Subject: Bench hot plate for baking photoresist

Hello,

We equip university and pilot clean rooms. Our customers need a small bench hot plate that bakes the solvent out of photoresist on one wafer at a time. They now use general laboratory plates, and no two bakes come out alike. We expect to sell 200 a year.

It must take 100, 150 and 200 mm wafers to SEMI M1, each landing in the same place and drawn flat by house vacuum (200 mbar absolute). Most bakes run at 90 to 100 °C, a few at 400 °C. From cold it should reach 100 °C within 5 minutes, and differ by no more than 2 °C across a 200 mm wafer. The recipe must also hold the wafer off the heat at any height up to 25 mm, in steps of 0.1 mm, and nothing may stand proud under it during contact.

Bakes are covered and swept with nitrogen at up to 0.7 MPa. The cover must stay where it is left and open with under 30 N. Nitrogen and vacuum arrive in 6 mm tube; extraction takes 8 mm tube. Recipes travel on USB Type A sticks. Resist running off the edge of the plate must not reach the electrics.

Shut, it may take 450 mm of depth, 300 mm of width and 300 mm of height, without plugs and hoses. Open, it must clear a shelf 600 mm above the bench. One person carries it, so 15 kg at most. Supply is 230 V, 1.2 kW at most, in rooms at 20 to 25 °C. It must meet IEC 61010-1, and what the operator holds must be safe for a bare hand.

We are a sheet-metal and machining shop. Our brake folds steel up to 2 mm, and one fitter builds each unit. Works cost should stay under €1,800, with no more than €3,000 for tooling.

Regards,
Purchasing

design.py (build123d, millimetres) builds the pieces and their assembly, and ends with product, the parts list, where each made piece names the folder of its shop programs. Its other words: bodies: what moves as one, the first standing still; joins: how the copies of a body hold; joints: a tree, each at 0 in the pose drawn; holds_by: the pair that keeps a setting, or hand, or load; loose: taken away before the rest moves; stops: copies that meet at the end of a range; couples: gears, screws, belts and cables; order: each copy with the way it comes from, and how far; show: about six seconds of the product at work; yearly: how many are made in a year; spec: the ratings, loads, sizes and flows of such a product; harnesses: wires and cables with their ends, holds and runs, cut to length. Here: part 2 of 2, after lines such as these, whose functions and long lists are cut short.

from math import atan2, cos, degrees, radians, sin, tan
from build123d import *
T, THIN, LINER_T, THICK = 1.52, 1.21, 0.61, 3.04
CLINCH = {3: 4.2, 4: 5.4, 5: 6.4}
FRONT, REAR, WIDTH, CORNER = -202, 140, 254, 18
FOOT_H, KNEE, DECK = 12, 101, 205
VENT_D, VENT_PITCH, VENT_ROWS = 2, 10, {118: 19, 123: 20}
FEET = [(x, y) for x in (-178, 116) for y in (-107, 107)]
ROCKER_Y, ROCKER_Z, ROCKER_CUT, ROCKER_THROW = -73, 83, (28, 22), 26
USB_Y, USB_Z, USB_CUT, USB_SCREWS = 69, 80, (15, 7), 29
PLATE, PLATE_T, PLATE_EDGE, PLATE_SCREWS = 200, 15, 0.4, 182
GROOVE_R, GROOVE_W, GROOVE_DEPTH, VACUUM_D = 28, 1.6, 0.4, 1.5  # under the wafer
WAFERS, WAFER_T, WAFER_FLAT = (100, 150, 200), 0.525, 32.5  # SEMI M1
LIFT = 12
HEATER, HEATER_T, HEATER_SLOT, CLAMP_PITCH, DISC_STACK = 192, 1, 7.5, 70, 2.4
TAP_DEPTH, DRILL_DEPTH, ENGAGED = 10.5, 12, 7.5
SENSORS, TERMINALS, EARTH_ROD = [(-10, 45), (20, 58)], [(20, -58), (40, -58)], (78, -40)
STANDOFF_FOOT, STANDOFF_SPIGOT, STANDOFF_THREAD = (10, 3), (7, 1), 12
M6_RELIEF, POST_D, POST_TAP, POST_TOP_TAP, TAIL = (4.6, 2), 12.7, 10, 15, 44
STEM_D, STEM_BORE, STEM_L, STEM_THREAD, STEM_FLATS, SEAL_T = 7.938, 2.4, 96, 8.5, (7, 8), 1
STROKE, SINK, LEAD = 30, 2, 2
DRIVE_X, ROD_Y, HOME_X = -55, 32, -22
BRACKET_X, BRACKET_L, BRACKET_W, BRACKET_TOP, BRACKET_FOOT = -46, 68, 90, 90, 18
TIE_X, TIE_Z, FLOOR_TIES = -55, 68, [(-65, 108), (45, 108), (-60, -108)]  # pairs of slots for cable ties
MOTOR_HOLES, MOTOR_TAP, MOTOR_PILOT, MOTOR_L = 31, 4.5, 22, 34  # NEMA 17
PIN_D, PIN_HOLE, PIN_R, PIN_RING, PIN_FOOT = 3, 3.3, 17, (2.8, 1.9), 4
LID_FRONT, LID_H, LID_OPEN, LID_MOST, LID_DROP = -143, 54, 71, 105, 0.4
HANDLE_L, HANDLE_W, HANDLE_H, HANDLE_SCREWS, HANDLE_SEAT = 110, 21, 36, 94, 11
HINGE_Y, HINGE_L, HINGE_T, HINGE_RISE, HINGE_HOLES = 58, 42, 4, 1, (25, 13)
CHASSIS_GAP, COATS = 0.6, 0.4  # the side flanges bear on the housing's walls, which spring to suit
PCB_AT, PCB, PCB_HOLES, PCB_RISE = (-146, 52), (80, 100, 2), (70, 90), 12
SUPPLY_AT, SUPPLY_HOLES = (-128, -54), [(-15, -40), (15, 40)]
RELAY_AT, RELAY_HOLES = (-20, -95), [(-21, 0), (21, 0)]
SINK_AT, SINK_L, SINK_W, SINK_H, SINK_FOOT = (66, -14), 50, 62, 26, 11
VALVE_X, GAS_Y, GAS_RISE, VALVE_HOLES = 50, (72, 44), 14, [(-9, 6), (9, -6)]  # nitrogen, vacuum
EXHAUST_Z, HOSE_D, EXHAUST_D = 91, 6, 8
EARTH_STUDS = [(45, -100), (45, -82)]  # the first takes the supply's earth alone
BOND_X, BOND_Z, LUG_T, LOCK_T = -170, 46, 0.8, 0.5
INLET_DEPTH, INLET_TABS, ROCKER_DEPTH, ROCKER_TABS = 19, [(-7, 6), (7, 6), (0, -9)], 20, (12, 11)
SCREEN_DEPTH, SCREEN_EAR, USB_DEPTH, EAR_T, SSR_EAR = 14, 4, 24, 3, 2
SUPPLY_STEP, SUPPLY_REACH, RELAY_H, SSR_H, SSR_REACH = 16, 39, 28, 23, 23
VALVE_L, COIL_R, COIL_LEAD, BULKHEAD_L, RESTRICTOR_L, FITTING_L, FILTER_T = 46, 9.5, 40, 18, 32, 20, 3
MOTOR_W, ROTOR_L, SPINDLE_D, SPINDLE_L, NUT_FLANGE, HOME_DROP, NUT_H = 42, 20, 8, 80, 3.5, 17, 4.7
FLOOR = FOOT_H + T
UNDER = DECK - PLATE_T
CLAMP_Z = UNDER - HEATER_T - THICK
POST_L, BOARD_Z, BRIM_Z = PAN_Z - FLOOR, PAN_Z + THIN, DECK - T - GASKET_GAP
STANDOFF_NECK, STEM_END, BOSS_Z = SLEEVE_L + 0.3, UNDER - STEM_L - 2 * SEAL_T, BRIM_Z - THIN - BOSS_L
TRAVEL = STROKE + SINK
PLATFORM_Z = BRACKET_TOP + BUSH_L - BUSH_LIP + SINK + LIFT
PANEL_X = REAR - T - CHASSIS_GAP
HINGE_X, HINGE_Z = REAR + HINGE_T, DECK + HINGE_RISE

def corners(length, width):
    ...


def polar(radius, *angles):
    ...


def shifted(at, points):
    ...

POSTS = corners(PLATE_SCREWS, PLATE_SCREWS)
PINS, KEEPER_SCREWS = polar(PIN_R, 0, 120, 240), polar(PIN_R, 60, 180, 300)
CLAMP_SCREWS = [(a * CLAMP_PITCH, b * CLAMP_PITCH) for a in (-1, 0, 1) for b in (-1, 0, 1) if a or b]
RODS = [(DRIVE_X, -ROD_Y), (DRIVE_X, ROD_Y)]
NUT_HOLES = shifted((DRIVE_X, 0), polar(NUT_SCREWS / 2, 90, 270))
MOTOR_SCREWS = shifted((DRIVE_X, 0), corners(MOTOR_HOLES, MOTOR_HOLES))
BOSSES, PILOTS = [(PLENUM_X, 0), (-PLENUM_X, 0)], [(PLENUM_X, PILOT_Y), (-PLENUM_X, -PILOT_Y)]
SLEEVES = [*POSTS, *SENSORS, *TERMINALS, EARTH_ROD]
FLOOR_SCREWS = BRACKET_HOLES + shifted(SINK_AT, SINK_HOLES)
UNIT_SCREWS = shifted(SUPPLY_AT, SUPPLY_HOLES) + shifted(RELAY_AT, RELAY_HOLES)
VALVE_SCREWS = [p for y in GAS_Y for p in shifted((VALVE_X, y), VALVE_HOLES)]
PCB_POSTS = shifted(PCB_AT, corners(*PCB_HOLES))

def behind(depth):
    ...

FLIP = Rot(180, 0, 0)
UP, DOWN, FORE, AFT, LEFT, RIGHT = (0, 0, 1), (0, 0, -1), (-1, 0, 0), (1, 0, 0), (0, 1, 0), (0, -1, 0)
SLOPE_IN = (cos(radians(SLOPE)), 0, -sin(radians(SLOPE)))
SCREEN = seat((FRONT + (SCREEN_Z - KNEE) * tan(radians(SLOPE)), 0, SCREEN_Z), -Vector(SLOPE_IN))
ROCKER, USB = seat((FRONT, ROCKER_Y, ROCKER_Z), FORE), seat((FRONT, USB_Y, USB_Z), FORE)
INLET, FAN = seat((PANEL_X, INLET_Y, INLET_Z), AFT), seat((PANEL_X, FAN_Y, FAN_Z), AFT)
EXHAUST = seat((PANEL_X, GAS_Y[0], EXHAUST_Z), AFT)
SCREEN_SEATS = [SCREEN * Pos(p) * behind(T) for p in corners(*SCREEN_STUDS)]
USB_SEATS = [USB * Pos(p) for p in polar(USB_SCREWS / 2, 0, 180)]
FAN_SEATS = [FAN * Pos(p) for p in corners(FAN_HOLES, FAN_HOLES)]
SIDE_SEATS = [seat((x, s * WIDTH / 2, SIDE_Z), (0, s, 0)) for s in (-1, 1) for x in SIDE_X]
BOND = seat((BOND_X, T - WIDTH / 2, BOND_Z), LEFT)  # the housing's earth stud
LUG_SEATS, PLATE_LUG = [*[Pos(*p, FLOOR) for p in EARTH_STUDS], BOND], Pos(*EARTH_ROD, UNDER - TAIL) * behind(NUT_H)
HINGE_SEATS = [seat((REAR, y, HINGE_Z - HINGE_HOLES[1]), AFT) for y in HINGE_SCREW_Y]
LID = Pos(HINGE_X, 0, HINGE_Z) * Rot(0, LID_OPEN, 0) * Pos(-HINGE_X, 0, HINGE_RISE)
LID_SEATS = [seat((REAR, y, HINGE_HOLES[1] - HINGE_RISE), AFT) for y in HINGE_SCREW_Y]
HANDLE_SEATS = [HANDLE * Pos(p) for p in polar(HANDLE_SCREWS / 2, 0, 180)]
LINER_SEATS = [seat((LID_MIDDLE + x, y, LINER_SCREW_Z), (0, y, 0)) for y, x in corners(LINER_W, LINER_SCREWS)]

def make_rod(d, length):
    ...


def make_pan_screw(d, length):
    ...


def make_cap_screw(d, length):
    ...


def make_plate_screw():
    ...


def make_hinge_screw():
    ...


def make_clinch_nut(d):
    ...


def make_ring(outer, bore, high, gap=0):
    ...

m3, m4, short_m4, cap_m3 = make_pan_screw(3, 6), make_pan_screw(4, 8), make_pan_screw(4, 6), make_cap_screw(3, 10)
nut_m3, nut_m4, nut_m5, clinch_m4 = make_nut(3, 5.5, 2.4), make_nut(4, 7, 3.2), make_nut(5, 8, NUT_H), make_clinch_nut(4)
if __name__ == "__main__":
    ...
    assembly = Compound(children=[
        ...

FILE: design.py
        *[Pos(*p, BRACKET_TOP) * behind(T) * m4 for p in RODS],  # Screw M4
        *[s * m3 for s in USB_SEATS],  # Screw M3
        *[LID * s * behind(LINER_T) * m3 for s in LINER_SEATS],  # Screw M3
        *[Pos(*p, PLATFORM_Z + THIN) * m3 for p in KEEPER_SCREWS],  # Screw M3
        *[Pos(*p, BRACKET_TOP + LOCK_T) * m3 for p in MOTOR_SCREWS],  # Screw M3
        *[Pos(*p, FOOT_H + PCB_RISE + PCB[2]) * m3 for p in PCB_POSTS],  # Screw M3
        *[Pos(*p, FLOOR + EAR_T) * m3 for p in UNIT_SCREWS],  # Screw M3
        *[Pos(*p, FLOOR) * behind(T) * m3 for p in VALVE_SCREWS],  # Screw M3
        *[Pos(*p, PLATFORM_Z + NUT_FLANGE) * cap_m3 for p in NUT_HOLES],  # Nut screw
        *[Pos(*p, FOOT_H / 2) * FLIP * make_pan_screw(4, 12) for p in FEET],  # Foot screw
        *[s * Pos(0, 0, FILTER_T) * make_pan_screw(4.2, 16) for s in FAN_SEATS],  # Fan screw
        *[Pos(*p, DECK) * make_plate_screw() for p in POSTS],  # Plate screw
        *[Pos(*p, CLAMP_Z) * behind(DISC_STACK) * make_cap_screw(5, 14) for p in CLAMP_SCREWS],  # Clamp screw
        *[Pos(*p, CLAMP_Z - DISC_STACK) * make_ring(10, 5.2, DISC_STACK) for p in [*CLAMP_SCREWS, EARTH_ROD]],  # Disc washer
        *[LID * s * Pos(0, 0, HANDLE_SEAT) * make_cap_screw(5, 16) for s in HANDLE_SEATS],  # Handle screw
        *[s * Pos(0, 0, HINGE_T) * make_hinge_screw() for s in HINGE_SEATS + [LID * s for s in LID_SEATS]],  # Hinge screw
        *[s * behind(2 * T + COATS) * clinch_m4 for s in SIDE_SEATS],  # Clinch nut M4
        *[Pos(*p, FLOOR) * clinch_m4 for p in FEET],  # Clinch nut M4
        *[Pos(*p, FLOOR) * behind(T) * clinch_m4 for p in FLOOR_SCREWS],  # Clinch nut M4
        *[Pos(*p, FLOOR) * behind(T) * make_clinch_nut(3) for p in UNIT_SCREWS],  # Clinch nut M3
        *[LID * s * behind(T) * make_clinch_nut(5) for s in HANDLE_SEATS],  # Clinch nut M5
        *[Pos(*p, FOOT_H) * make_ring(CLINCH[3], 3, PCB_RISE) for p in PCB_POSTS],  # Board standoff
        *[s * make_rod(3, 8) for s in SCREEN_SEATS],  # Screen stud
        *[s * Pos(0, 0, SCREEN_EAR) * nut_m3 for s in SCREEN_SEATS],  # Nut M3
        *[Pos(*p, FOOT_H) * make_rod(4, 10) for p in EARTH_STUDS],  # Earth stud
        BOND * make_rod(4, 8),  # Housing earth stud-1
        Pos(*EARTH_ROD, UNDER + ENGAGED) * FLIP * make_rod(5, 65),  # Plate earth stud-1
        *[s * Pos(0, 0, LUG_T + LOCK_T) * nut_m4 for s in LUG_SEATS],  # Nut M4
        *[Pos(*EARTH_ROD, z) * FLIP * nut_m5 for z in (CLAMP_Z - DISC_STACK, UNDER - TAIL)],  # Nut M5
        PLATE_LUG * Pos(0, 0, LUG_T + LOCK_T) * nut_m5,  # Nut M5-3
        PLATE_LUG * Pos(0, 0, LUG_T) * make_ring(10, 5.3, LOCK_T),  # Lock washer M5-1
        *[s * Pos(0, 0, LUG_T) * make_ring(8, 4.3, LOCK_T) for s in LUG_SEATS],  # Lock washer M4
        *[Pos(*p, BRACKET_TOP) * make_ring(6, 3.2, LOCK_T) for p in MOTOR_SCREWS],  # Lock washer M3
    ])


def copies(name, first, last=None):
    """Copies first to last of a piece, or 1 to first."""
    return [f"{name}-{k}" for k in (range(first, last + 1) if last else range(1, first + 1))]


def put(way, travel, *names):
    return {"put": list(names), "from": way, "travel": travel}


def made(folder, material, finish):
    return {"folder": folder, "material": material, "finish": finish}


def unit(name, finish, grams, *threads, **more):
    return {"bought": name, "finish": finish, "grams": grams, "threads": list(threads), **more}


def stainless(name):
    return {"bought": name, "material": SS, "finish": "stainless steel"}


def thread(male, d, pitch, z0, z1, at=(0, 0)):
    return {"male": male, "d": d, "pitch": pitch, "from": [*at, z0], "to": [*at, z1]}


def lid_way(way):
    return tuple(Vector(way).rotate(Axis.Y, LID_OPEN))


STEEL, SS, ALU = "steel DC01", "stainless steel 304", "aluminium 6061-T6"
BLUE, BLACK = "#1446c8 paint", "#161618 paint"
HINGE_UNIT = "friction torque hinge 42 x 40, 2.3 N m, stop at 105 degrees"
MOTOR_UNIT = "stepper motor NEMA 17, 24 V 0.4 A, with Tr8x2 lead screw"
FITTING_UNIT = "straight hose fitting, all metal with PTFE seals, 200 C"
SWITCH_UNIT = "rocker switch, two-pole, 250 V 16 A, snap-in 28 x 22"
LOW, HIGH, SHUT, WIDE = -LIFT - SINK, STROKE - LIFT, -LID_OPEN - LID_DROP, LID_MOST - LID_OPEN

pieces = {
    "Chassis": made("chassis", STEEL, BLUE),
    "Housing band": made("housing_band", STEEL, BLUE),
    "Deck": made("deck", STEEL, BLUE),  # printed with the hot-surface sign in silicone ink, as is the lid top
    "Screen border": made("screen_border", "PC", "black plastic"),
    "Pilot": made("pilot", "mild steel S235", "steel"),
    "Deck gasket": made("deck_gasket", "foam", "black rubber"),  # ultra-soft silicone foam on silicone adhesive, 200 C
    "Hot plate": made("hot_plate", ALU, "#57534f hard anodised"),
    "Locating pin": made("locating_pin", "stainless steel 17-4PH", "stainless steel"),
    "Clamp plate": made("clamp_plate", SS, "stainless steel"),
    "Vacuum stem": made("vacuum_stem", "stainless steel 316", "stainless steel"),
    "Plate standoff": made("plate_standoff", "stainless steel 303", "stainless steel"),
    "Well": made("well", SS, "stainless steel"),
    "Well sleeve": made("well_sleeve", SS, "stainless steel"),
    "Well chimney": made("well_chimney", SS, "stainless steel"),
    "Gas boss": made("gas_boss", SS, "stainless steel"),
    "Insulation": made("insulation", "ceramic fibre board", "white ceramic"),
    "Pan": made("pan", SS, "stainless steel"),
    "Stem collar": made("stem_collar", SS, "stainless steel"),
    "Post": made("post", ALU, "aluminium"),
    "Lift bracket": made("lift_bracket", STEEL, "zinc steel"),
    "Guide rod": made("guide_rod", "stainless steel 303", "stainless steel"),
    "Bush": made("bush", "phosphor bronze", "bronze"),
    "Steady bush": made("steady_bush", "phosphor bronze", "bronze"),
    "Platform": made("platform", ALU, "aluminium"),
    "Keeper": made("keeper", SS, "stainless steel"),
    "Lift pin": made("lift_pin", "ceramic Al2O3", "white ceramic"),
    "Lid band": made("lid_band", STEEL, BLACK),
    "Lid top": made("lid_top", STEEL, BLACK),
    "Housing backing": made("hinge_backing", "structural steel S355", BLUE),
    "Lid backing": made("hinge_backing", "structural steel S355", BLACK),
    "Liner": made("liner", SS, "chrome"),  # mirror polished, not plated
    "Liner spacer": made("liner_spacer", "mild steel S235", BLACK),
    "Heat sink": made("heat_sink", "aluminium 6063-T6", "aluminium"),
    "Control board": made("control_board", "FR4", "green plastic"),
    "Wafer": unit("silicon wafer 100 mm", "chrome", 10, material="crystal silicon", prop=True),  # polished, not plated
    "Foot": unit("rubber foot 28 x 12 with steel washer", "black rubber", 8, material="rubber"),
    "Touchscreen": unit("touchscreen 4.3 inch with USB host, 5 V 2 W", "#1288cc plastic", 130),
    "Power switch": unit(SWITCH_UNIT, "black plastic", 12),
    "Rocker": unit(SWITCH_UNIT, "black plastic", 2),
    "USB socket": unit("USB Type A panel socket", "dark grey plastic", 12,
                       *[thread(False, 3, 0.5, -T, -T - 8, p) for p in polar(USB_SCREWS / 2, 0, 180)]),
    "Restrictor": unit("bulkhead needle valve with knob, 6 mm push-in, M12x1, 10 bar", "nickel", 35, thread(True, 12, 1, 0, -BULKHEAD_L)),
    "Stem fitting": unit(f"{FITTING_UNIT}, M6 female to 6 mm", "nickel", 10, thread(False, 6, 1, 0, -9)),
    "Nitrogen fitting": unit(f"{FITTING_UNIT}, M10x1 to 6 mm", "nickel", 12, thread(True, 10, 1, 0, 6)),
    "Exhaust fitting": unit(f"{FITTING_UNIT}, M10x1 to 8 mm", "nickel", 14, thread(True, 10, 1, 0, 6)),
    "Exhaust port": unit("bulkhead hose fitting 8 mm, M14x1, all metal with PTFE seals", "nickel", 25, thread(True, 14, 1, 0, -BULKHEAD_L)),
    "Sealing washer": unit("sealing washer DIN 7603 A 6x10, aluminium", "aluminium", 0.1, material="aluminium 1050-H14"),
    "Heater": unit("etched foil mica heater 230 V 1000 W, 600 C", "#b8ab90 paint", 110, material="mica"),  # bare mica
    "Thermocouple": unit("type K thermocouple, ungrounded, sprung tip, M5, 800 C", "stainless steel", 10, thread(True, 5, 0.8, 0, ENGAGED), material=SS),
    "Motor": unit(MOTOR_UNIT, "blackened steel", 220, *[thread(False, 3, 0.5, 0, -MOTOR_TAP, p) for p in corners(MOTOR_HOLES, MOTOR_HOLES)]),
    "Lead screw": unit(MOTOR_UNIT, "stainless steel", 30, thread(True, SPINDLE_D, LEAD, ROTOR_L + 3, SPINDLE_L)),
    "Lead nut": unit("flange nut Tr8x2, brass", "brass", 12, thread(False, SPINDLE_D, LEAD, NUT_FLANGE, -10)),
    # On aluminium it switches at 1.6; its nuts set it 1 under the platform at the lower stop
    "Home sensor": unit("inductive proximity sensor M8x1, non-flush 4 mm, NPN, 24 V 0.2 W", "nickel", 12, thread(True, 8, 1, 0, 30)),
    "Handle": unit("bridge handle, phenolic, 94 mm centres", "black plastic", 40, material="bakelite"),
    "Fixed leaf": unit(HINGE_UNIT, BLACK, 20, material="zinc"),
    "Lid leaf": unit(HINGE_UNIT, BLACK, 20, material="zinc"),
    "Hinge pin": unit(HINGE_UNIT, "stainless steel", 4, material=SS),
    "Power supply": unit("encapsulated power supply, 230 V to 24 V 30 W, class II", "black plastic", 130),
    # Normally open, with no sensor of its own: the board's latching limit and the controller must both hold it in
    "Cut-out relay": unit("over-temperature cut-out relay 250 V 30 A, coil 24 V 1 W", "black plastic", 35),
    "Solid-state relay": unit("solid-state relay 240 V 25 A, input 3 to 32 V", "dark grey plastic", 100),
    "Solenoid valve": unit("solenoid valve 3/2 normally closed, vacuum to 8 bar, 6 mm push-in, 24 V 2.5 W", "dark grey plastic", 70,
                           *[thread(False, 3, 0.5, 0, 6, p) for p in VALVE_HOLES]),
    "Bulkhead fitting": unit("bulkhead push-in fitting 6 mm, M12x1", "nickel", 18, thread(True, 12, 1, 0, -BULKHEAD_L)),
    "Mains inlet": unit("IEC 60320 C14 inlet with fuse 5 x 20 T6.3 A, snap-in", "black plastic", 18),
    "Fan": unit("fan 60 x 15, 24 V 2 W", "black plastic", 40),  # it blows inward, so that no vapour is drawn to the electrics
    "Fan filter": unit("fan filter 60 x 60, fine mesh", "black plastic", 6),
    "Disc washer": unit("disc spring washers 10 x 5.2 x 0.4, four in series, alloy 718", "stainless steel", 0.8, material="nickel alloy 625"),
    **{f"Lock washer M{d}": unit(f"serrated lock washer DIN 6798 A, M{d}", "stainless steel", 0.1, material=SS) for d in (3, 4, 5)},
    "Screen stud": unit("weld stud M3x8, flangeless", "steel", 0.5, thread(True, 3, 0.5, 0, 8), material="mild steel S235"),
    "Housing earth stud": unit("weld stud M4x8, flangeless", "steel", 1, thread(True, 4, 0.7, 0, 8), material="mild steel S235"),
    "Plate earth stud": unit("stud DIN 976 M5x65, A2", "stainless steel", 8, thread(True, 5, 0.8, 0, 65), material=SS),
    "Screw M3": stainless("ISO7045 M3x6"),
    "Screw M4": stainless("ISO7045 M4x8"),
    "Chassis screw": stainless("ISO7045 M4x6"),
    "Foot screw": stainless("ISO7045 M4x12"),
    "Nut screw": stainless("ISO4762 M3x10"),
    "Plate screw": unit("socket shoulder screw 4 x 12, M3, A2", "stainless steel", 2, thread(True, 3, 0.5, -PLATE_T, -PLATE_T - 4), material=SS),
    "Clamp screw": stainless("ISO4762 M5x14"),
    "Handle screw": stainless("ISO4762 M5x16"),
    "Hinge screw": stainless("ISO10642 M4x10"),
    **{f"Nut M{d}": stainless(f"ISO4032 M{d}") for d in (3, 4, 5)},
    "Fan screw": {"bought": "TAPPING 4.2x16"},
    "Sensor nut": {"bought": "ISO4035 M8x1"},
    "Bulkhead nut": {"bought": "ISO4035 M12x1"},
    "Exhaust nut": {"bought": "ISO4035 M14x1"},
    "Pin ring": {"bought": "ORING {}x{}".format(*PIN_RING), "material": "rubber FKM"},  # stretched on its pin, which it grips with 2 N
    "Stop clip": {"bought": "DIN6799 6"},
    "Board standoff": {"bought": f"STANDOFF M3x{PCB_RISE}"},
    "Earth stud": {"bought": "STUD M4x10"},
    **{f"Clinch nut M{d}": {"bought": f"CLINCH M{d}"} for d in CLINCH},
}
pieces["Hot plate"]["threads"] = [thread(False, 6, 1, -PLATE_T, TAP_DEPTH - PLATE_T),
                                  thread(False, 5, 0.8, -PLATE_T, TAP_DEPTH - PLATE_T, EARTH_ROD)]
pieces["Vacuum stem"]["threads"] = [thread(True, 6, 1, s * STEM_L / 2, s * (STEM_L / 2 + STEM_THREAD)) for s in (-1, 1)]
pieces["Plate standoff"]["threads"] = [thread(True, 6, 1, -STANDOFF_SPIGOT[1], -STANDOFF_SPIGOT[1] - STANDOFF_THREAD)]
pieces["Post"]["threads"] = [thread(False, 6, 1, POST_L, POST_L - POST_TOP_TAP)]

pressed = {
    "Chassis-1": copies("Clinch nut M4", 14) + copies("Clinch nut M3", 4) + copies("Board standoff", 4) + copies("Earth stud", 2),
    "Lid band-1": copies("Clinch nut M5", 2),
    "Platform-1": ["Bush-1", "Steady bush-1"],
    **{f"Pin ring-{k}": [f"Lift pin-{k}"] for k in (1, 2, 3)},
}
welded = {  # studs and pilots by capacitor discharge, the rest by TIG; all before the coat
    "Housing band-1": ["Deck-1", "Housing backing-1", "Housing earth stud-1"],
    "Deck-1": copies("Screen stud", 4) + copies("Pilot", 2),
    "Pan-1": [*copies("Gas boss", 2), "Stem collar-1"],
    "Well-1": ["Well chimney-1", *copies("Well sleeve", len(SLEEVES))],
    "Lid band-1": ["Lid top-1", "Lid backing-1", *copies("Liner spacer", 4)],
}

lift_steps = [  # screws without a lock washer go in with thread locker, which also seals the keeper's in the tray
    {"put": ["Lift bracket-1"]},
    put(DOWN, 140, "Motor-1", "Lead screw-1"), put(UP, 20, *copies("Lock washer M3", 4)), put(UP, 20, *copies("Screw M3", 10, 13)),
    put(UP, 40, "Home sensor-1"), put(UP, 20, "Sensor nut-1"), put(DOWN, 20, "Sensor nut-2"),
    put(UP, 20, *copies("Guide rod", 2)), put(DOWN, 20, *copies("Screw M4", 7, 8)),
    {"group": "carriage", "steps": [
        {"put": ["Platform-1"]}, put(UP, 30, *pressed["Platform-1"], *copies("Pin ring", 3)),
        put(UP, 20, "Keeper-1"), put(UP, 20, *copies("Screw M3", 7, 9))]},
    put(UP, 70, "@carriage"), put(FORE, 15, *copies("Stop clip", 2)),
    put(UP, 50, "Lead nut-1"), put(UP, 20, *copies("Nut screw", 2)),  # last, so that the nut finds its own place on the platform
]
plate_steps = [
    {"put": ["Hot plate-1"]},
    put(DOWN, 20, "Heater-1"), put(DOWN, 60, "Clamp plate-1"),
    put(DOWN, 20, *copies("Disc washer", 9), "Sealing washer-1"), put(DOWN, 20, *copies("Clamp screw", 8)),
    put(DOWN, 20, *copies("Thermocouple", 2), "Vacuum stem-1", "Plate earth stud-1"), put(DOWN, 60, "Nut M5-1"),
]
housing_steps = [
    {"put": ["Deck-1"]},
    put(SLOPE_IN, 20, *copies("Screen stud", 4)), put(DOWN, 20, *copies("Pilot", 2)),
    put(DOWN, 200, "Housing band-1"), put(LEFT, 20, "Housing earth stud-1"), put(DOWN, 200, "Housing backing-1"),
    put(SLOPE_IN, 30, "Touchscreen-1"), put(SLOPE_IN, 20, *copies("Nut M3", 4)), put(FORE, 20, "Screen border-1"),
    put(FORE, 40, "Power switch-1", "Rocker-1"), put(AFT, 20, "USB socket-1"), put(FORE, 20, *copies("Screw M3", 2)),
    put(LEFT, 20, "Lock washer M4-3"), put(LEFT, 20, "Nut M4-3"),  # over the earth lug, with the housing on its right side beside the chassis
]
lid_steps = [
    {"put": ["Lid band-1"]},
    put(LEFT, 20, *copies("Liner spacer", 2)), put(RIGHT, 20, *copies("Liner spacer", 3, 4)), put(lid_way(UP), 20, "Lid top-1"),
    put(lid_way(DOWN), 60, "Lid backing-1"), put(lid_way(AFT), 10, *copies("Clinch nut M5", 2)),
    put(lid_way(FORE), 20, "Handle-1"), put(lid_way(FORE), 40, *copies("Handle screw", 2)),
    put(lid_way(DOWN), 60, "Liner-1"), put(LEFT, 20, *copies("Screw M3", 3, 4)), put(RIGHT, 20, *copies("Screw M3", 5, 6)),
]
order = [
    {"put": ["Chassis-1"]},
    put(LEFT, 10, *copies("Clinch nut M4", 2)), put(RIGHT, 10, *copies("Clinch nut M4", 3, 4)),
    put(UP, 10, *copies("Clinch nut M4", 5, 8)), put(DOWN, 10, *copies("Clinch nut M4", 9, 14), *copies("Clinch nut M3", 4)),
    put(DOWN, 20, *copies("Board standoff", 4), *copies("Earth stud", 2)),
    put(DOWN, 20, *copies("Foot", 4)), put(DOWN, 20, *copies("Foot screw", 4)),
    put(AFT, 40, "Mains inlet-1", "Restrictor-1", "Bulkhead fitting-1", "Exhaust port-1"),
    put(FORE, 25, *copies("Bulkhead nut", 2), "Exhaust nut-1"),
    put(FORE, 20, "Fan-1"), put(AFT, 20, "Fan filter-1"), put(AFT, 20, *copies("Fan screw", 4)),
    put(UP, 100, "Heat sink-1", "Power supply-1", "Cut-out relay-1", "Control board-1"), put(FORE, 30, *copies("Solenoid valve", 2)),
    put(UP, 20, *copies("Chassis screw", 9, 10), *copies("Screw M3", 14, 21)), put(DOWN, 20, *copies("Screw M3", 22, 25)),
    put(UP, 100, "Solid-state relay-1"), put(UP, 40, *copies("Screw M4", 2)),
    {"group": "lift", "steps": lift_steps}, put(UP, 120, "@lift"), put(UP, 20, *copies("Chassis screw", 5, 8)),
    put(UP, 20, *copies("Post", 4)), put(DOWN, 20, *copies("Screw M4", 3, 6)),
    {"group": "pan", "steps": [
        {"put": ["Pan-1"]}, put(DOWN, 20, *copies("Gas boss", 2)), put(UP, 60, "Stem collar-1"),
        put(DOWN, 20, "Nitrogen fitting-1", "Exhaust fitting-1")]},
    {"group": "well", "steps": [{"put": ["Well-1"]}, put(DOWN, 20, *welded["Well-1"])]},
    put(UP, 80, "@pan"), put(UP, 80, "Insulation-1"), put(UP, 80, "@well"), put(UP, 60, *copies("Plate standoff", 4), "Deck gasket-1"),
    {"group": "plate", "steps": plate_steps}, put(UP, 140, "@plate"), put(UP, 60, *copies("Plate screw", 4)),
    put(DOWN, 15, "Sealing washer-2", "Nut M5-2"), put(DOWN, 15, "Lock washer M5-1"), put(DOWN, 15, "Stem fitting-1", "Nut M5-3"),
    *[{"put": copies(name, 2), "path": [[0, 0, 25], [0, -60, 0]]} for name in ("Lock washer M4", "Nut M4")],
    {"group": "housing", "steps": housing_steps}, put(UP, 220, "@housing"),
    put(RIGHT, 20, *copies("Chassis screw", 2)), put(LEFT, 20, *copies("Chassis screw", 3, 4)),
    *[put(AFT, 20, f"Fixed leaf-{k}", f"Lid leaf-{k}", f"Hinge pin-{k}") for k in (1, 2)], put(AFT, 15, *copies("Hinge screw", 4)),
    {"group": "lid", "steps": lid_steps}, put(lid_way(FORE), 40, "@lid"), put(lid_way(AFT), 15, *copies("Hinge screw", 5, 8)),
    put(UP, 100, *copies("Lift pin", 3), *copies("Locating pin", 2)), put(UP, 30, "Wafer-1"),
]


# Wiring and hoses. No hose goes to the housing. Its three leads are tied high on the front right post: they are connected while it
# lies on its right side beside the chassis, and are long enough to lift it from there over the plate
# Pan and posts run hot, so what is tied to a post is 180 C silicone wire, with silicone-glass sleeves, PTFE spiral and ETFE ties
def end(copy, by, at, out, row=AFT, pitch=2, **more):
    return {"on": copy, "by": by, "at": tuple(at), "out": out, "row": row, "pitch": pitch, **more}


def socket(ref, **more):
    return {"board": "Control board-1", "ref": ref, **more}


def tie(copy, at, along=AFT):
    return {"tie": copy, "at": at, "along": along}


def post_tie(k, angle, z, reach=10):
    return tie(f"Post-{k}", (*shifted(POSTS[k - 1], polar(reach, angle))[0], z), UP)


def harness(name, ends, runs, after="Stem fitting-1", **more):
    return {"name": name, "after": after, "ends": ends, "runs": runs, **more}


def lead(name, a, b, way, size, colours, cover=None, amps=0.4, **more):
    """Pin to pin between two ends; colours gives each net's."""
    wires = [[net, f"a.{k}", f"b.{k}", f"{size} {colour}", amps] for k, (net, colour) in enumerate(colours.items(), 1)]
    run = ["a", *way, "b"]
    return harness(name, {"a": a, "b": b}, [{"via": run, "cover": cover} if cover else run], wires=wires, **more)


def hose(name, a, b, *way, d=HOSE_D, **more):
    ends = {k: {"on": copy, "by": "fitting", "at": at, "out": out} for k, (copy, at, out) in (("a", a), ("b", b))}
    return harness(name, ends, [["a", *way, "b"]], cables=[{"kind": f"soft PTFE hose {d}x{d - 2}", "d": d, "from": "a", "to": "b"}], **more)


def point(place, *at):
    return tuple((place * Pos(*at)).position)


GAS_Z, TAIL_Z, SSR_Z = FLOOR + GAS_RISE, UNDER - TAIL, FLOOR + SINK_H + SSR_H
LOADS = {"ssr": "SSR", "nitrogen": "N2_OUT", "vacuum": "VAC_OUT", "relay": "RELAY", "fan": "GND"}
harnesses = [
    harness("Mains", {
        "inlet": end("Mains inlet-1", "spade 6.3", point(INLET, 0, INLET_TABS[1][1], -INLET_DEPTH), FORE, LEFT, 2 * INLET_TABS[1][0]),
        "switch": end("Power switch-1", "spade 6.3", point(ROCKER, 0, 0, -ROCKER_DEPTH), AFT, LEFT,
                      pins={k: point(ROCKER, *p, -ROCKER_DEPTH) for k, p in zip("3412", corners(*ROCKER_TABS))}),
        "supply": end("Power supply-1", "ferrule", (SUPPLY_AT[0], SUPPLY_AT[1] - SUPPLY_REACH, FLOOR + SUPPLY_STEP), UP, AFT, 7.5),
        "relay": end("Cut-out relay-1", "spade 6.3", (RELAY_AT[0], RELAY_AT[1] - 7, FLOOR + RELAY_H), UP, AFT, 16),
        "ssr": end("Solid-state relay-1", "fork", (SINK_AT[0], SINK_AT[1] - SSR_REACH, SSR_Z), RIGHT, AFT, 26),
        "heater": end("Heater-1", "lead", (TERMINALS[0][0] + 10, TERMINALS[0][1], TAIL_Z), DOWN, FORE, 20)},
        [{"via": ["switch", 240, [-130, -55, 80], [-135, -30, 110], [-135, -65, 140], "p", 85, "t"], "cover": "sleeve"},
         ["supply", 120, "t"], ["t", 80, "y"],
         ["relay", 62, "y"], ["heater", 75, "y"], ["ssr", 85, "y"], ["inlet", 105, "y"]],
        holds={"t": tie("Lift bracket-1", (TIE_X, -BRACKET_W / 2 - 4, TIE_Z)), "p": post_tie(1, 135, 105, 10.5),
               "y": {"at": [12, -76, 88], "along": AFT}},
        wires=[["L", "inlet.1", "switch.1", "0.75 mm2 silicone brown", 4.6], ["N", "inlet.2", "switch.2", "0.75 mm2 silicone blue", 4.6],
               ["L_ON", "switch.3", "supply.1", "0.75 mm2 silicone brown", 0.3], ["N_ON", "switch.4", "supply.2", "0.75 mm2 silicone blue", 0.3],
               ["L_ON", "switch.3", "relay.1", "0.75 mm2 silicone brown", 4.4], ["L_SAFE", "relay.2", "ssr.1", "0.75 mm2 silicone brown", 4.4],
               ["L_HEAT", "ssr.2", "heater.1", "0.75 mm2 PTFE brown", 4.4], ["N_ON", "heater.2", "switch.4", "0.75 mm2 PTFE blue", 4.4]]),
    harness("Earth", {  # the lid holds nothing electric and lies beyond the earthed deck and plate
        "inlet": end("Mains inlet-1", "spade 6.3", point(INLET, *INLET_TABS[2], -INLET_DEPTH), FORE, LEFT),
        "chassis": end("Earth stud-1", "ring M4", (*EARTH_STUDS[0], FLOOR), AFT, UP),
        "bond": end("Earth stud-2", "ring M4", (*EARTH_STUDS[1], FLOOR), AFT, UP),
        "housing": end("Housing earth stud-1", "ring M4", BOND.position, UP, LEFT),
        "plate": end("Plate earth stud-1", "ring M5", (*EARTH_ROD, TAIL_Z - NUT_H), RIGHT, DOWN)},
        [["chassis", 46, "t"], ["bond", 46, "t"], ["inlet", 55, "t"], ["plate", 130, "t"],
         ["housing", 240, [-170, -112, 120], [-145, -110, 165], "p", 120, "f", 178, [10, -116, 18], [65, -112, 18], "t"]],
        holds={"t": post_tie(3, 180, 42, 9), "p": post_tie(1, 250, 95, 8), "f": tie("Chassis-1", (*FLOOR_TIES[2], FLOOR + 2))},
        wires=[["PE", "inlet.1", "chassis.1", "1 mm2 silicone green-yellow"], ["PE", "bond.1", "housing.1", "0.75 mm2 silicone green-yellow"],
               ["PE", "bond.1", "plate.1", "0.75 mm2 PTFE green-yellow"]]),
    lead("Supply", socket("J1"), end("Power supply-1", "ferrule", (SUPPLY_AT[0], SUPPLY_AT[1] + SUPPLY_REACH, FLOOR + SUPPLY_STEP), UP, AFT, 5),
         [60], "AWG20", {"VIN": "red", "GND": "black"}, amps=0.8),
    lead("Screen", socket("J3"), end("Touchscreen-1", "JST PH 4", point(SCREEN, -10, -20, -SCREEN_DEPTH), SLOPE_IN, LEFT),
         [185, [-150, -40, 62], [-115, -92, 75], "p", 280, [-120, -100, 138], [-150, -108, 105], [-155, -80, 60], [-140, -35, 70], [-140, -5, 105]],
         "AWG26 silicone", {"+5V": "red", "TX": "yellow", "RX": "white", "GND": "black"}, "sleeve", holds={"p": post_tie(1, 195, 118, 8.5)}),
    lead("USB", end("USB socket-1", "lead", point(USB, 0, 0, -T - USB_DEPTH), AFT, LEFT),
         end("Touchscreen-1", "JST XH 4", point(SCREEN, -40, -20, -SCREEN_DEPTH), SLOPE_IN, LEFT),
         [85], "AWG26", {"VBUS": "red", "DM": "white", "DP": "green", "GND": "black"}, "twisted", after="USB socket-1"),
    lead("Motor", socket("J4"), end("Motor-1", "lead", (DRIVE_X - MOTOR_W / 2, 0, BRACKET_TOP - 30), FORE, LEFT),
         [80], "AWG26", {"M1B": "black", "M1A": "green", "M2A": "red", "M2B": "blue"}, "sleeve"),
    lead("Home", socket("J5"), end("Home sensor-1", "lead", (HOME_X, 0, BRACKET_TOP - HOME_DROP), DOWN, LEFT),
         [155, [-100, 42, 52], [-75, 28, 38], [-40, 8, 38]], "AWG26", {"+24V": "brown", "SENSOR": "black", "GND": "blue"}, "sleeve"),
    harness("Thermocouples", {
        "control": socket("J6", by="screw"), "limit": socket("J7", by="screw"),
        **{f"probe{k}": end(f"Thermocouple-{k}", "lead", (*p, TAIL_Z), DOWN, LEFT, 1.5) for k, p in enumerate(SENSORS, 1)}},
        [["control", 75, "t"], ["limit", 80, "t"], ["probe1", 100, "t"], ["probe2", 125, "t"]],
        holds={"t": tie("Lift bracket-1", (TIE_X, BRACKET_W / 2 + 2, TIE_Z))},
        wires=[["TC_P", "control.1", "probe1.1", "AWG24 PTFE green"], ["TC_N", "control.2", "probe1.2", "AWG24 PTFE white"],
               ["LIM_P", "limit.1", "probe2.1", "AWG24 PTFE green"], ["LIM_N", "limit.2", "probe2.2", "AWG24 PTFE white"]]),
    harness("Loads", {
        "board": socket("J8"),
        "ssr": end("Solid-state relay-1", "fork", (SINK_AT[0], SINK_AT[1] + SSR_REACH, SSR_Z), LEFT, AFT, 26),
        "nitrogen": end("Solenoid valve-1", "lead", (VALVE_X + COIL_R, GAS_Y[0], FLOOR + COIL_LEAD), AFT, UP),
        "vacuum": end("Solenoid valve-2", "lead", (VALVE_X + COIL_R, GAS_Y[1], FLOOR + COIL_LEAD), AFT, UP),
        "relay": end("Cut-out relay-1", "spade 4.8", (RELAY_AT[0], RELAY_AT[1] + 8, FLOOR + RELAY_H), UP, AFT, 12),
        "fan": end("Fan-1", "lead", point(FAN, 30, 18, -10), LEFT, UP)},
        [["board", 105, "t1"], {"via": ["t1", 112, "t2", 90, [90, 106, 22], "t3"], "cover": "spiral"}, ["t3", 36, "y1", 25, "y2"],
         ["vacuum", 55, "y1"], ["nitrogen", 62, "y1"], ["ssr", 52, "y2"], ["fan", 48, "y2"],
         {"via": ["relay", 200, [0, -55, 65], [70, 0, 82], "y2"], "cover": "sleeve"}],
        holds={"t1": tie("Chassis-1", (*FLOOR_TIES[0], FLOOR + 4)), "t2": tie("Chassis-1", (*FLOOR_TIES[1], FLOOR + 4)),
               "t3": post_tie(4, 0, 52, 10.5),
               "y1": {"at": [100, 70, 76], "along": RIGHT}, "y2": {"at": [100, 46, 76], "along": RIGHT}},
        wires=[wire for k, (load, net) in enumerate(LOADS.items(), 1) for wire in (
            ["+24V", f"board.{2 * k - 1}", f"{load}.1", "AWG22 silicone red", 0.1],
            [net, f"board.{2 * k}", f"{load}.2", "AWG22 silicone black", 0.1])]),
    *[hose(name, (port, (PANEL_X - BULKHEAD_L, y, GAS_Z), FORE), (valve, (VALVE_X + VALVE_L / 2, y, GAS_Z), AFT), 47, after=valve)
      for name, port, valve, y in zip(("Nitrogen in", "Vacuum in"), ("Restrictor-1", "Bulkhead fitting-1"), copies("Solenoid valve", 2), GAS_Y)],
    hose("Nitrogen out", ("Solenoid valve-1", (VALVE_X - VALVE_L / 2, GAS_Y[0], GAS_Z), FORE),
         ("Nitrogen fitting-1", (*BOSSES[0], BOSS_Z - FITTING_L), DOWN), 255, [2, 72, 55], [35, 55, 88], [90, 15, 110]),
    hose("Vacuum out", ("Solenoid valve-2", (VALVE_X - VALVE_L / 2, GAS_Y[1], GAS_Z), FORE),
         ("Stem fitting-1", (0, 0, STEM_END - FITTING_L), DOWN), 88),
    hose("Exhaust", ("Exhaust fitting-1", (*BOSSES[1], BOSS_Z - FITTING_L), DOWN),
         ("Exhaust port-1", point(EXHAUST, 0, 0, -BULKHEAD_L), FORE), 320, [-112, 30, 122], [-80, 65, 112], [0, 74, 105], d=EXHAUST_D),
]

product = {
    "name": "Wafer baking hot plate",
    "yearly": 200,
    "pieces": pieces,
    "bodies": {
        "frame": ["Chassis-1"],
        "lid": ["Lid band-1", "Liner-1", "Handle-1", *welded["Lid band-1"], *pressed["Lid band-1"], *copies("Lid leaf", 2),
                *copies("Handle screw", 2), *copies("Hinge screw", 5, 8), *copies("Screw M3", 3, 6)],
        "carriage": ["Platform-1", "Keeper-1", "Lead nut-1", *pressed["Platform-1"], *copies("Lift pin", 3), *copies("Pin ring", 3),
                     *copies("Nut screw", 2), *copies("Screw M3", 7, 9)],
        "spindle": ["Lead screw-1"],
        "rocker": ["Rocker-1"],
        "wafer": ["Wafer-1"],
    },
    "joins": [
        *[[part, host, "press"] for host, parts in pressed.items() for part in parts],
        *[[part, host, "weld"] for host, parts in welded.items() for part in parts],
        *[[pin, "Hot plate-1", "rests"] for pin in copies("Locating pin", 2)],
        ["Screen border-1", "Deck-1", "glue"], ["Deck gasket-1", "Pan-1", "glue"],
        ["Power switch-1", "Housing band-1", "snap"], ["Mains inlet-1", "Chassis-1", "snap"],
    ],
    "joints": [
        {"name": "lid", "type": "hinge", "on": "frame", "moves": "lid", "at": [HINGE_X, 0, HINGE_Z], "axis": LEFT,
         "range": [SHUT, WIDE], "holds_by": ["Fixed leaf-1", "Lid leaf-1"]},
        {"name": "motor", "type": "hinge", "on": "frame", "moves": "spindle", "at": [DRIVE_X, 0, BRACKET_TOP], "axis": DOWN,
         "range": [LOW * 360 / LEAD, HIGH * 360 / LEAD]},
        {"name": "lift", "type": "slide", "on": "frame", "moves": "carriage", "at": [DRIVE_X, 0, PLATFORM_Z], "axis": UP,
         "range": [LOW, HIGH]},
        # The wafer lies on the pins, and stays on the plate while they sink below its face
        {"name": "wafer", "type": "slide", "on": "carriage", "moves": "wafer", "at": [0, 0, DECK + LIFT], "axis": UP,
         "range": [0, STROKE], "loose": True},
        {"name": "power", "type": "hinge", "on": "frame", "moves": "rocker", "at": [FRONT, ROCKER_Y, ROCKER_Z], "axis": DOWN,
         "range": [0, ROCKER_THROW], "holds_by": ["Power switch-1", "Rocker-1"]},
    ],
    "stops": [
        {"joint": "lid", "at": SHUT, "between": ["Lid band-1", "Deck-1"]},
        {"joint": "lid", "at": WIDE, "between": ["Lid leaf-1", "Fixed leaf-1"]},
        {"joint": "lift", "at": LOW, "between": ["Bush-1", "Lift bracket-1"]},
        {"joint": "lift", "at": HIGH, "between": ["Bush-1", "Stop clip-1"]},
    ],
    "couples": [{"follows": "lift", "drive": "motor", "ratio": LEAD / 360, "between": ["Lead nut-1", "Lead screw-1"]}],
    "order": order,
    "harnesses": harnesses,
    "spec": {
        "size": [None, 260, None], "grams": 13000, "volts": 230, "watts": 1000, "hot": {"Heater-1": 470}, "range_c": [20, 450],
        "wafer": WAFERS[-1], "bar": 8, "meets": ["N2", "photoresist solvent"],
        "wetted": ["Hot plate-1", "Platform-1", "Keeper-1", "Liner-1", "Vacuum stem-1", "Deck-1", "Well-1", "Pan-1", "Deck gasket-1", *welded["Pan-1"],
                   *copies("Lift pin", 3), *copies("Locating pin", 2), *copies("Plate screw", 4)],
        "mates": [["Hot plate-1", "wafer chuck 200", [0, 0, DECK], UP], ["Wafer-1", "wafer 100"], ["Lift bracket-1", "NEMA 17 mount", [DRIVE_X, 0, BRACKET_TOP - T], DOWN]],
        "work": [{"drive": "motor", "by": "motor", "out": "lift", "travel": TRAVEL, "newtons": 10, "rated": 200}],
        # Each from its hose on; the air is the hold-down vacuum and the last the house exhaust, both below the room's pressure
        "flows": [{"of": "air", "bar": 0.8, "in": [0, 0, DECK - 1], "out": [0, 0, STEM_END - FITTING_L + 2], "bore": VACUUM_D},
                  {"of": "nitrogen", "bar": 0.002, "in": [*BOSSES[0], BOSS_Z], "out": [min(VENT_ROWS), 0, DECK - 0.5], "bore": VENT_D},
                  {"of": "nitrogen", "bar": 0.002, "in": [-min(VENT_ROWS), 0, DECK - 0.5], "out": [*BOSSES[1], BOSS_Z], "bore": VENT_D}],
    },
    "show": [
        {"light": True, "seconds": 0.5},
        {"move": {"motor": -LIFT * 360 / LEAD}, "seconds": 1.2},
        {"move": {"lid": SHUT}, "seconds": 1.4},
        {"move": {"lid": 0}, "seconds": 1.4},
        {"move": {"motor": HIGH * 360 / LEAD}, "seconds": 1.8},
    ],
}
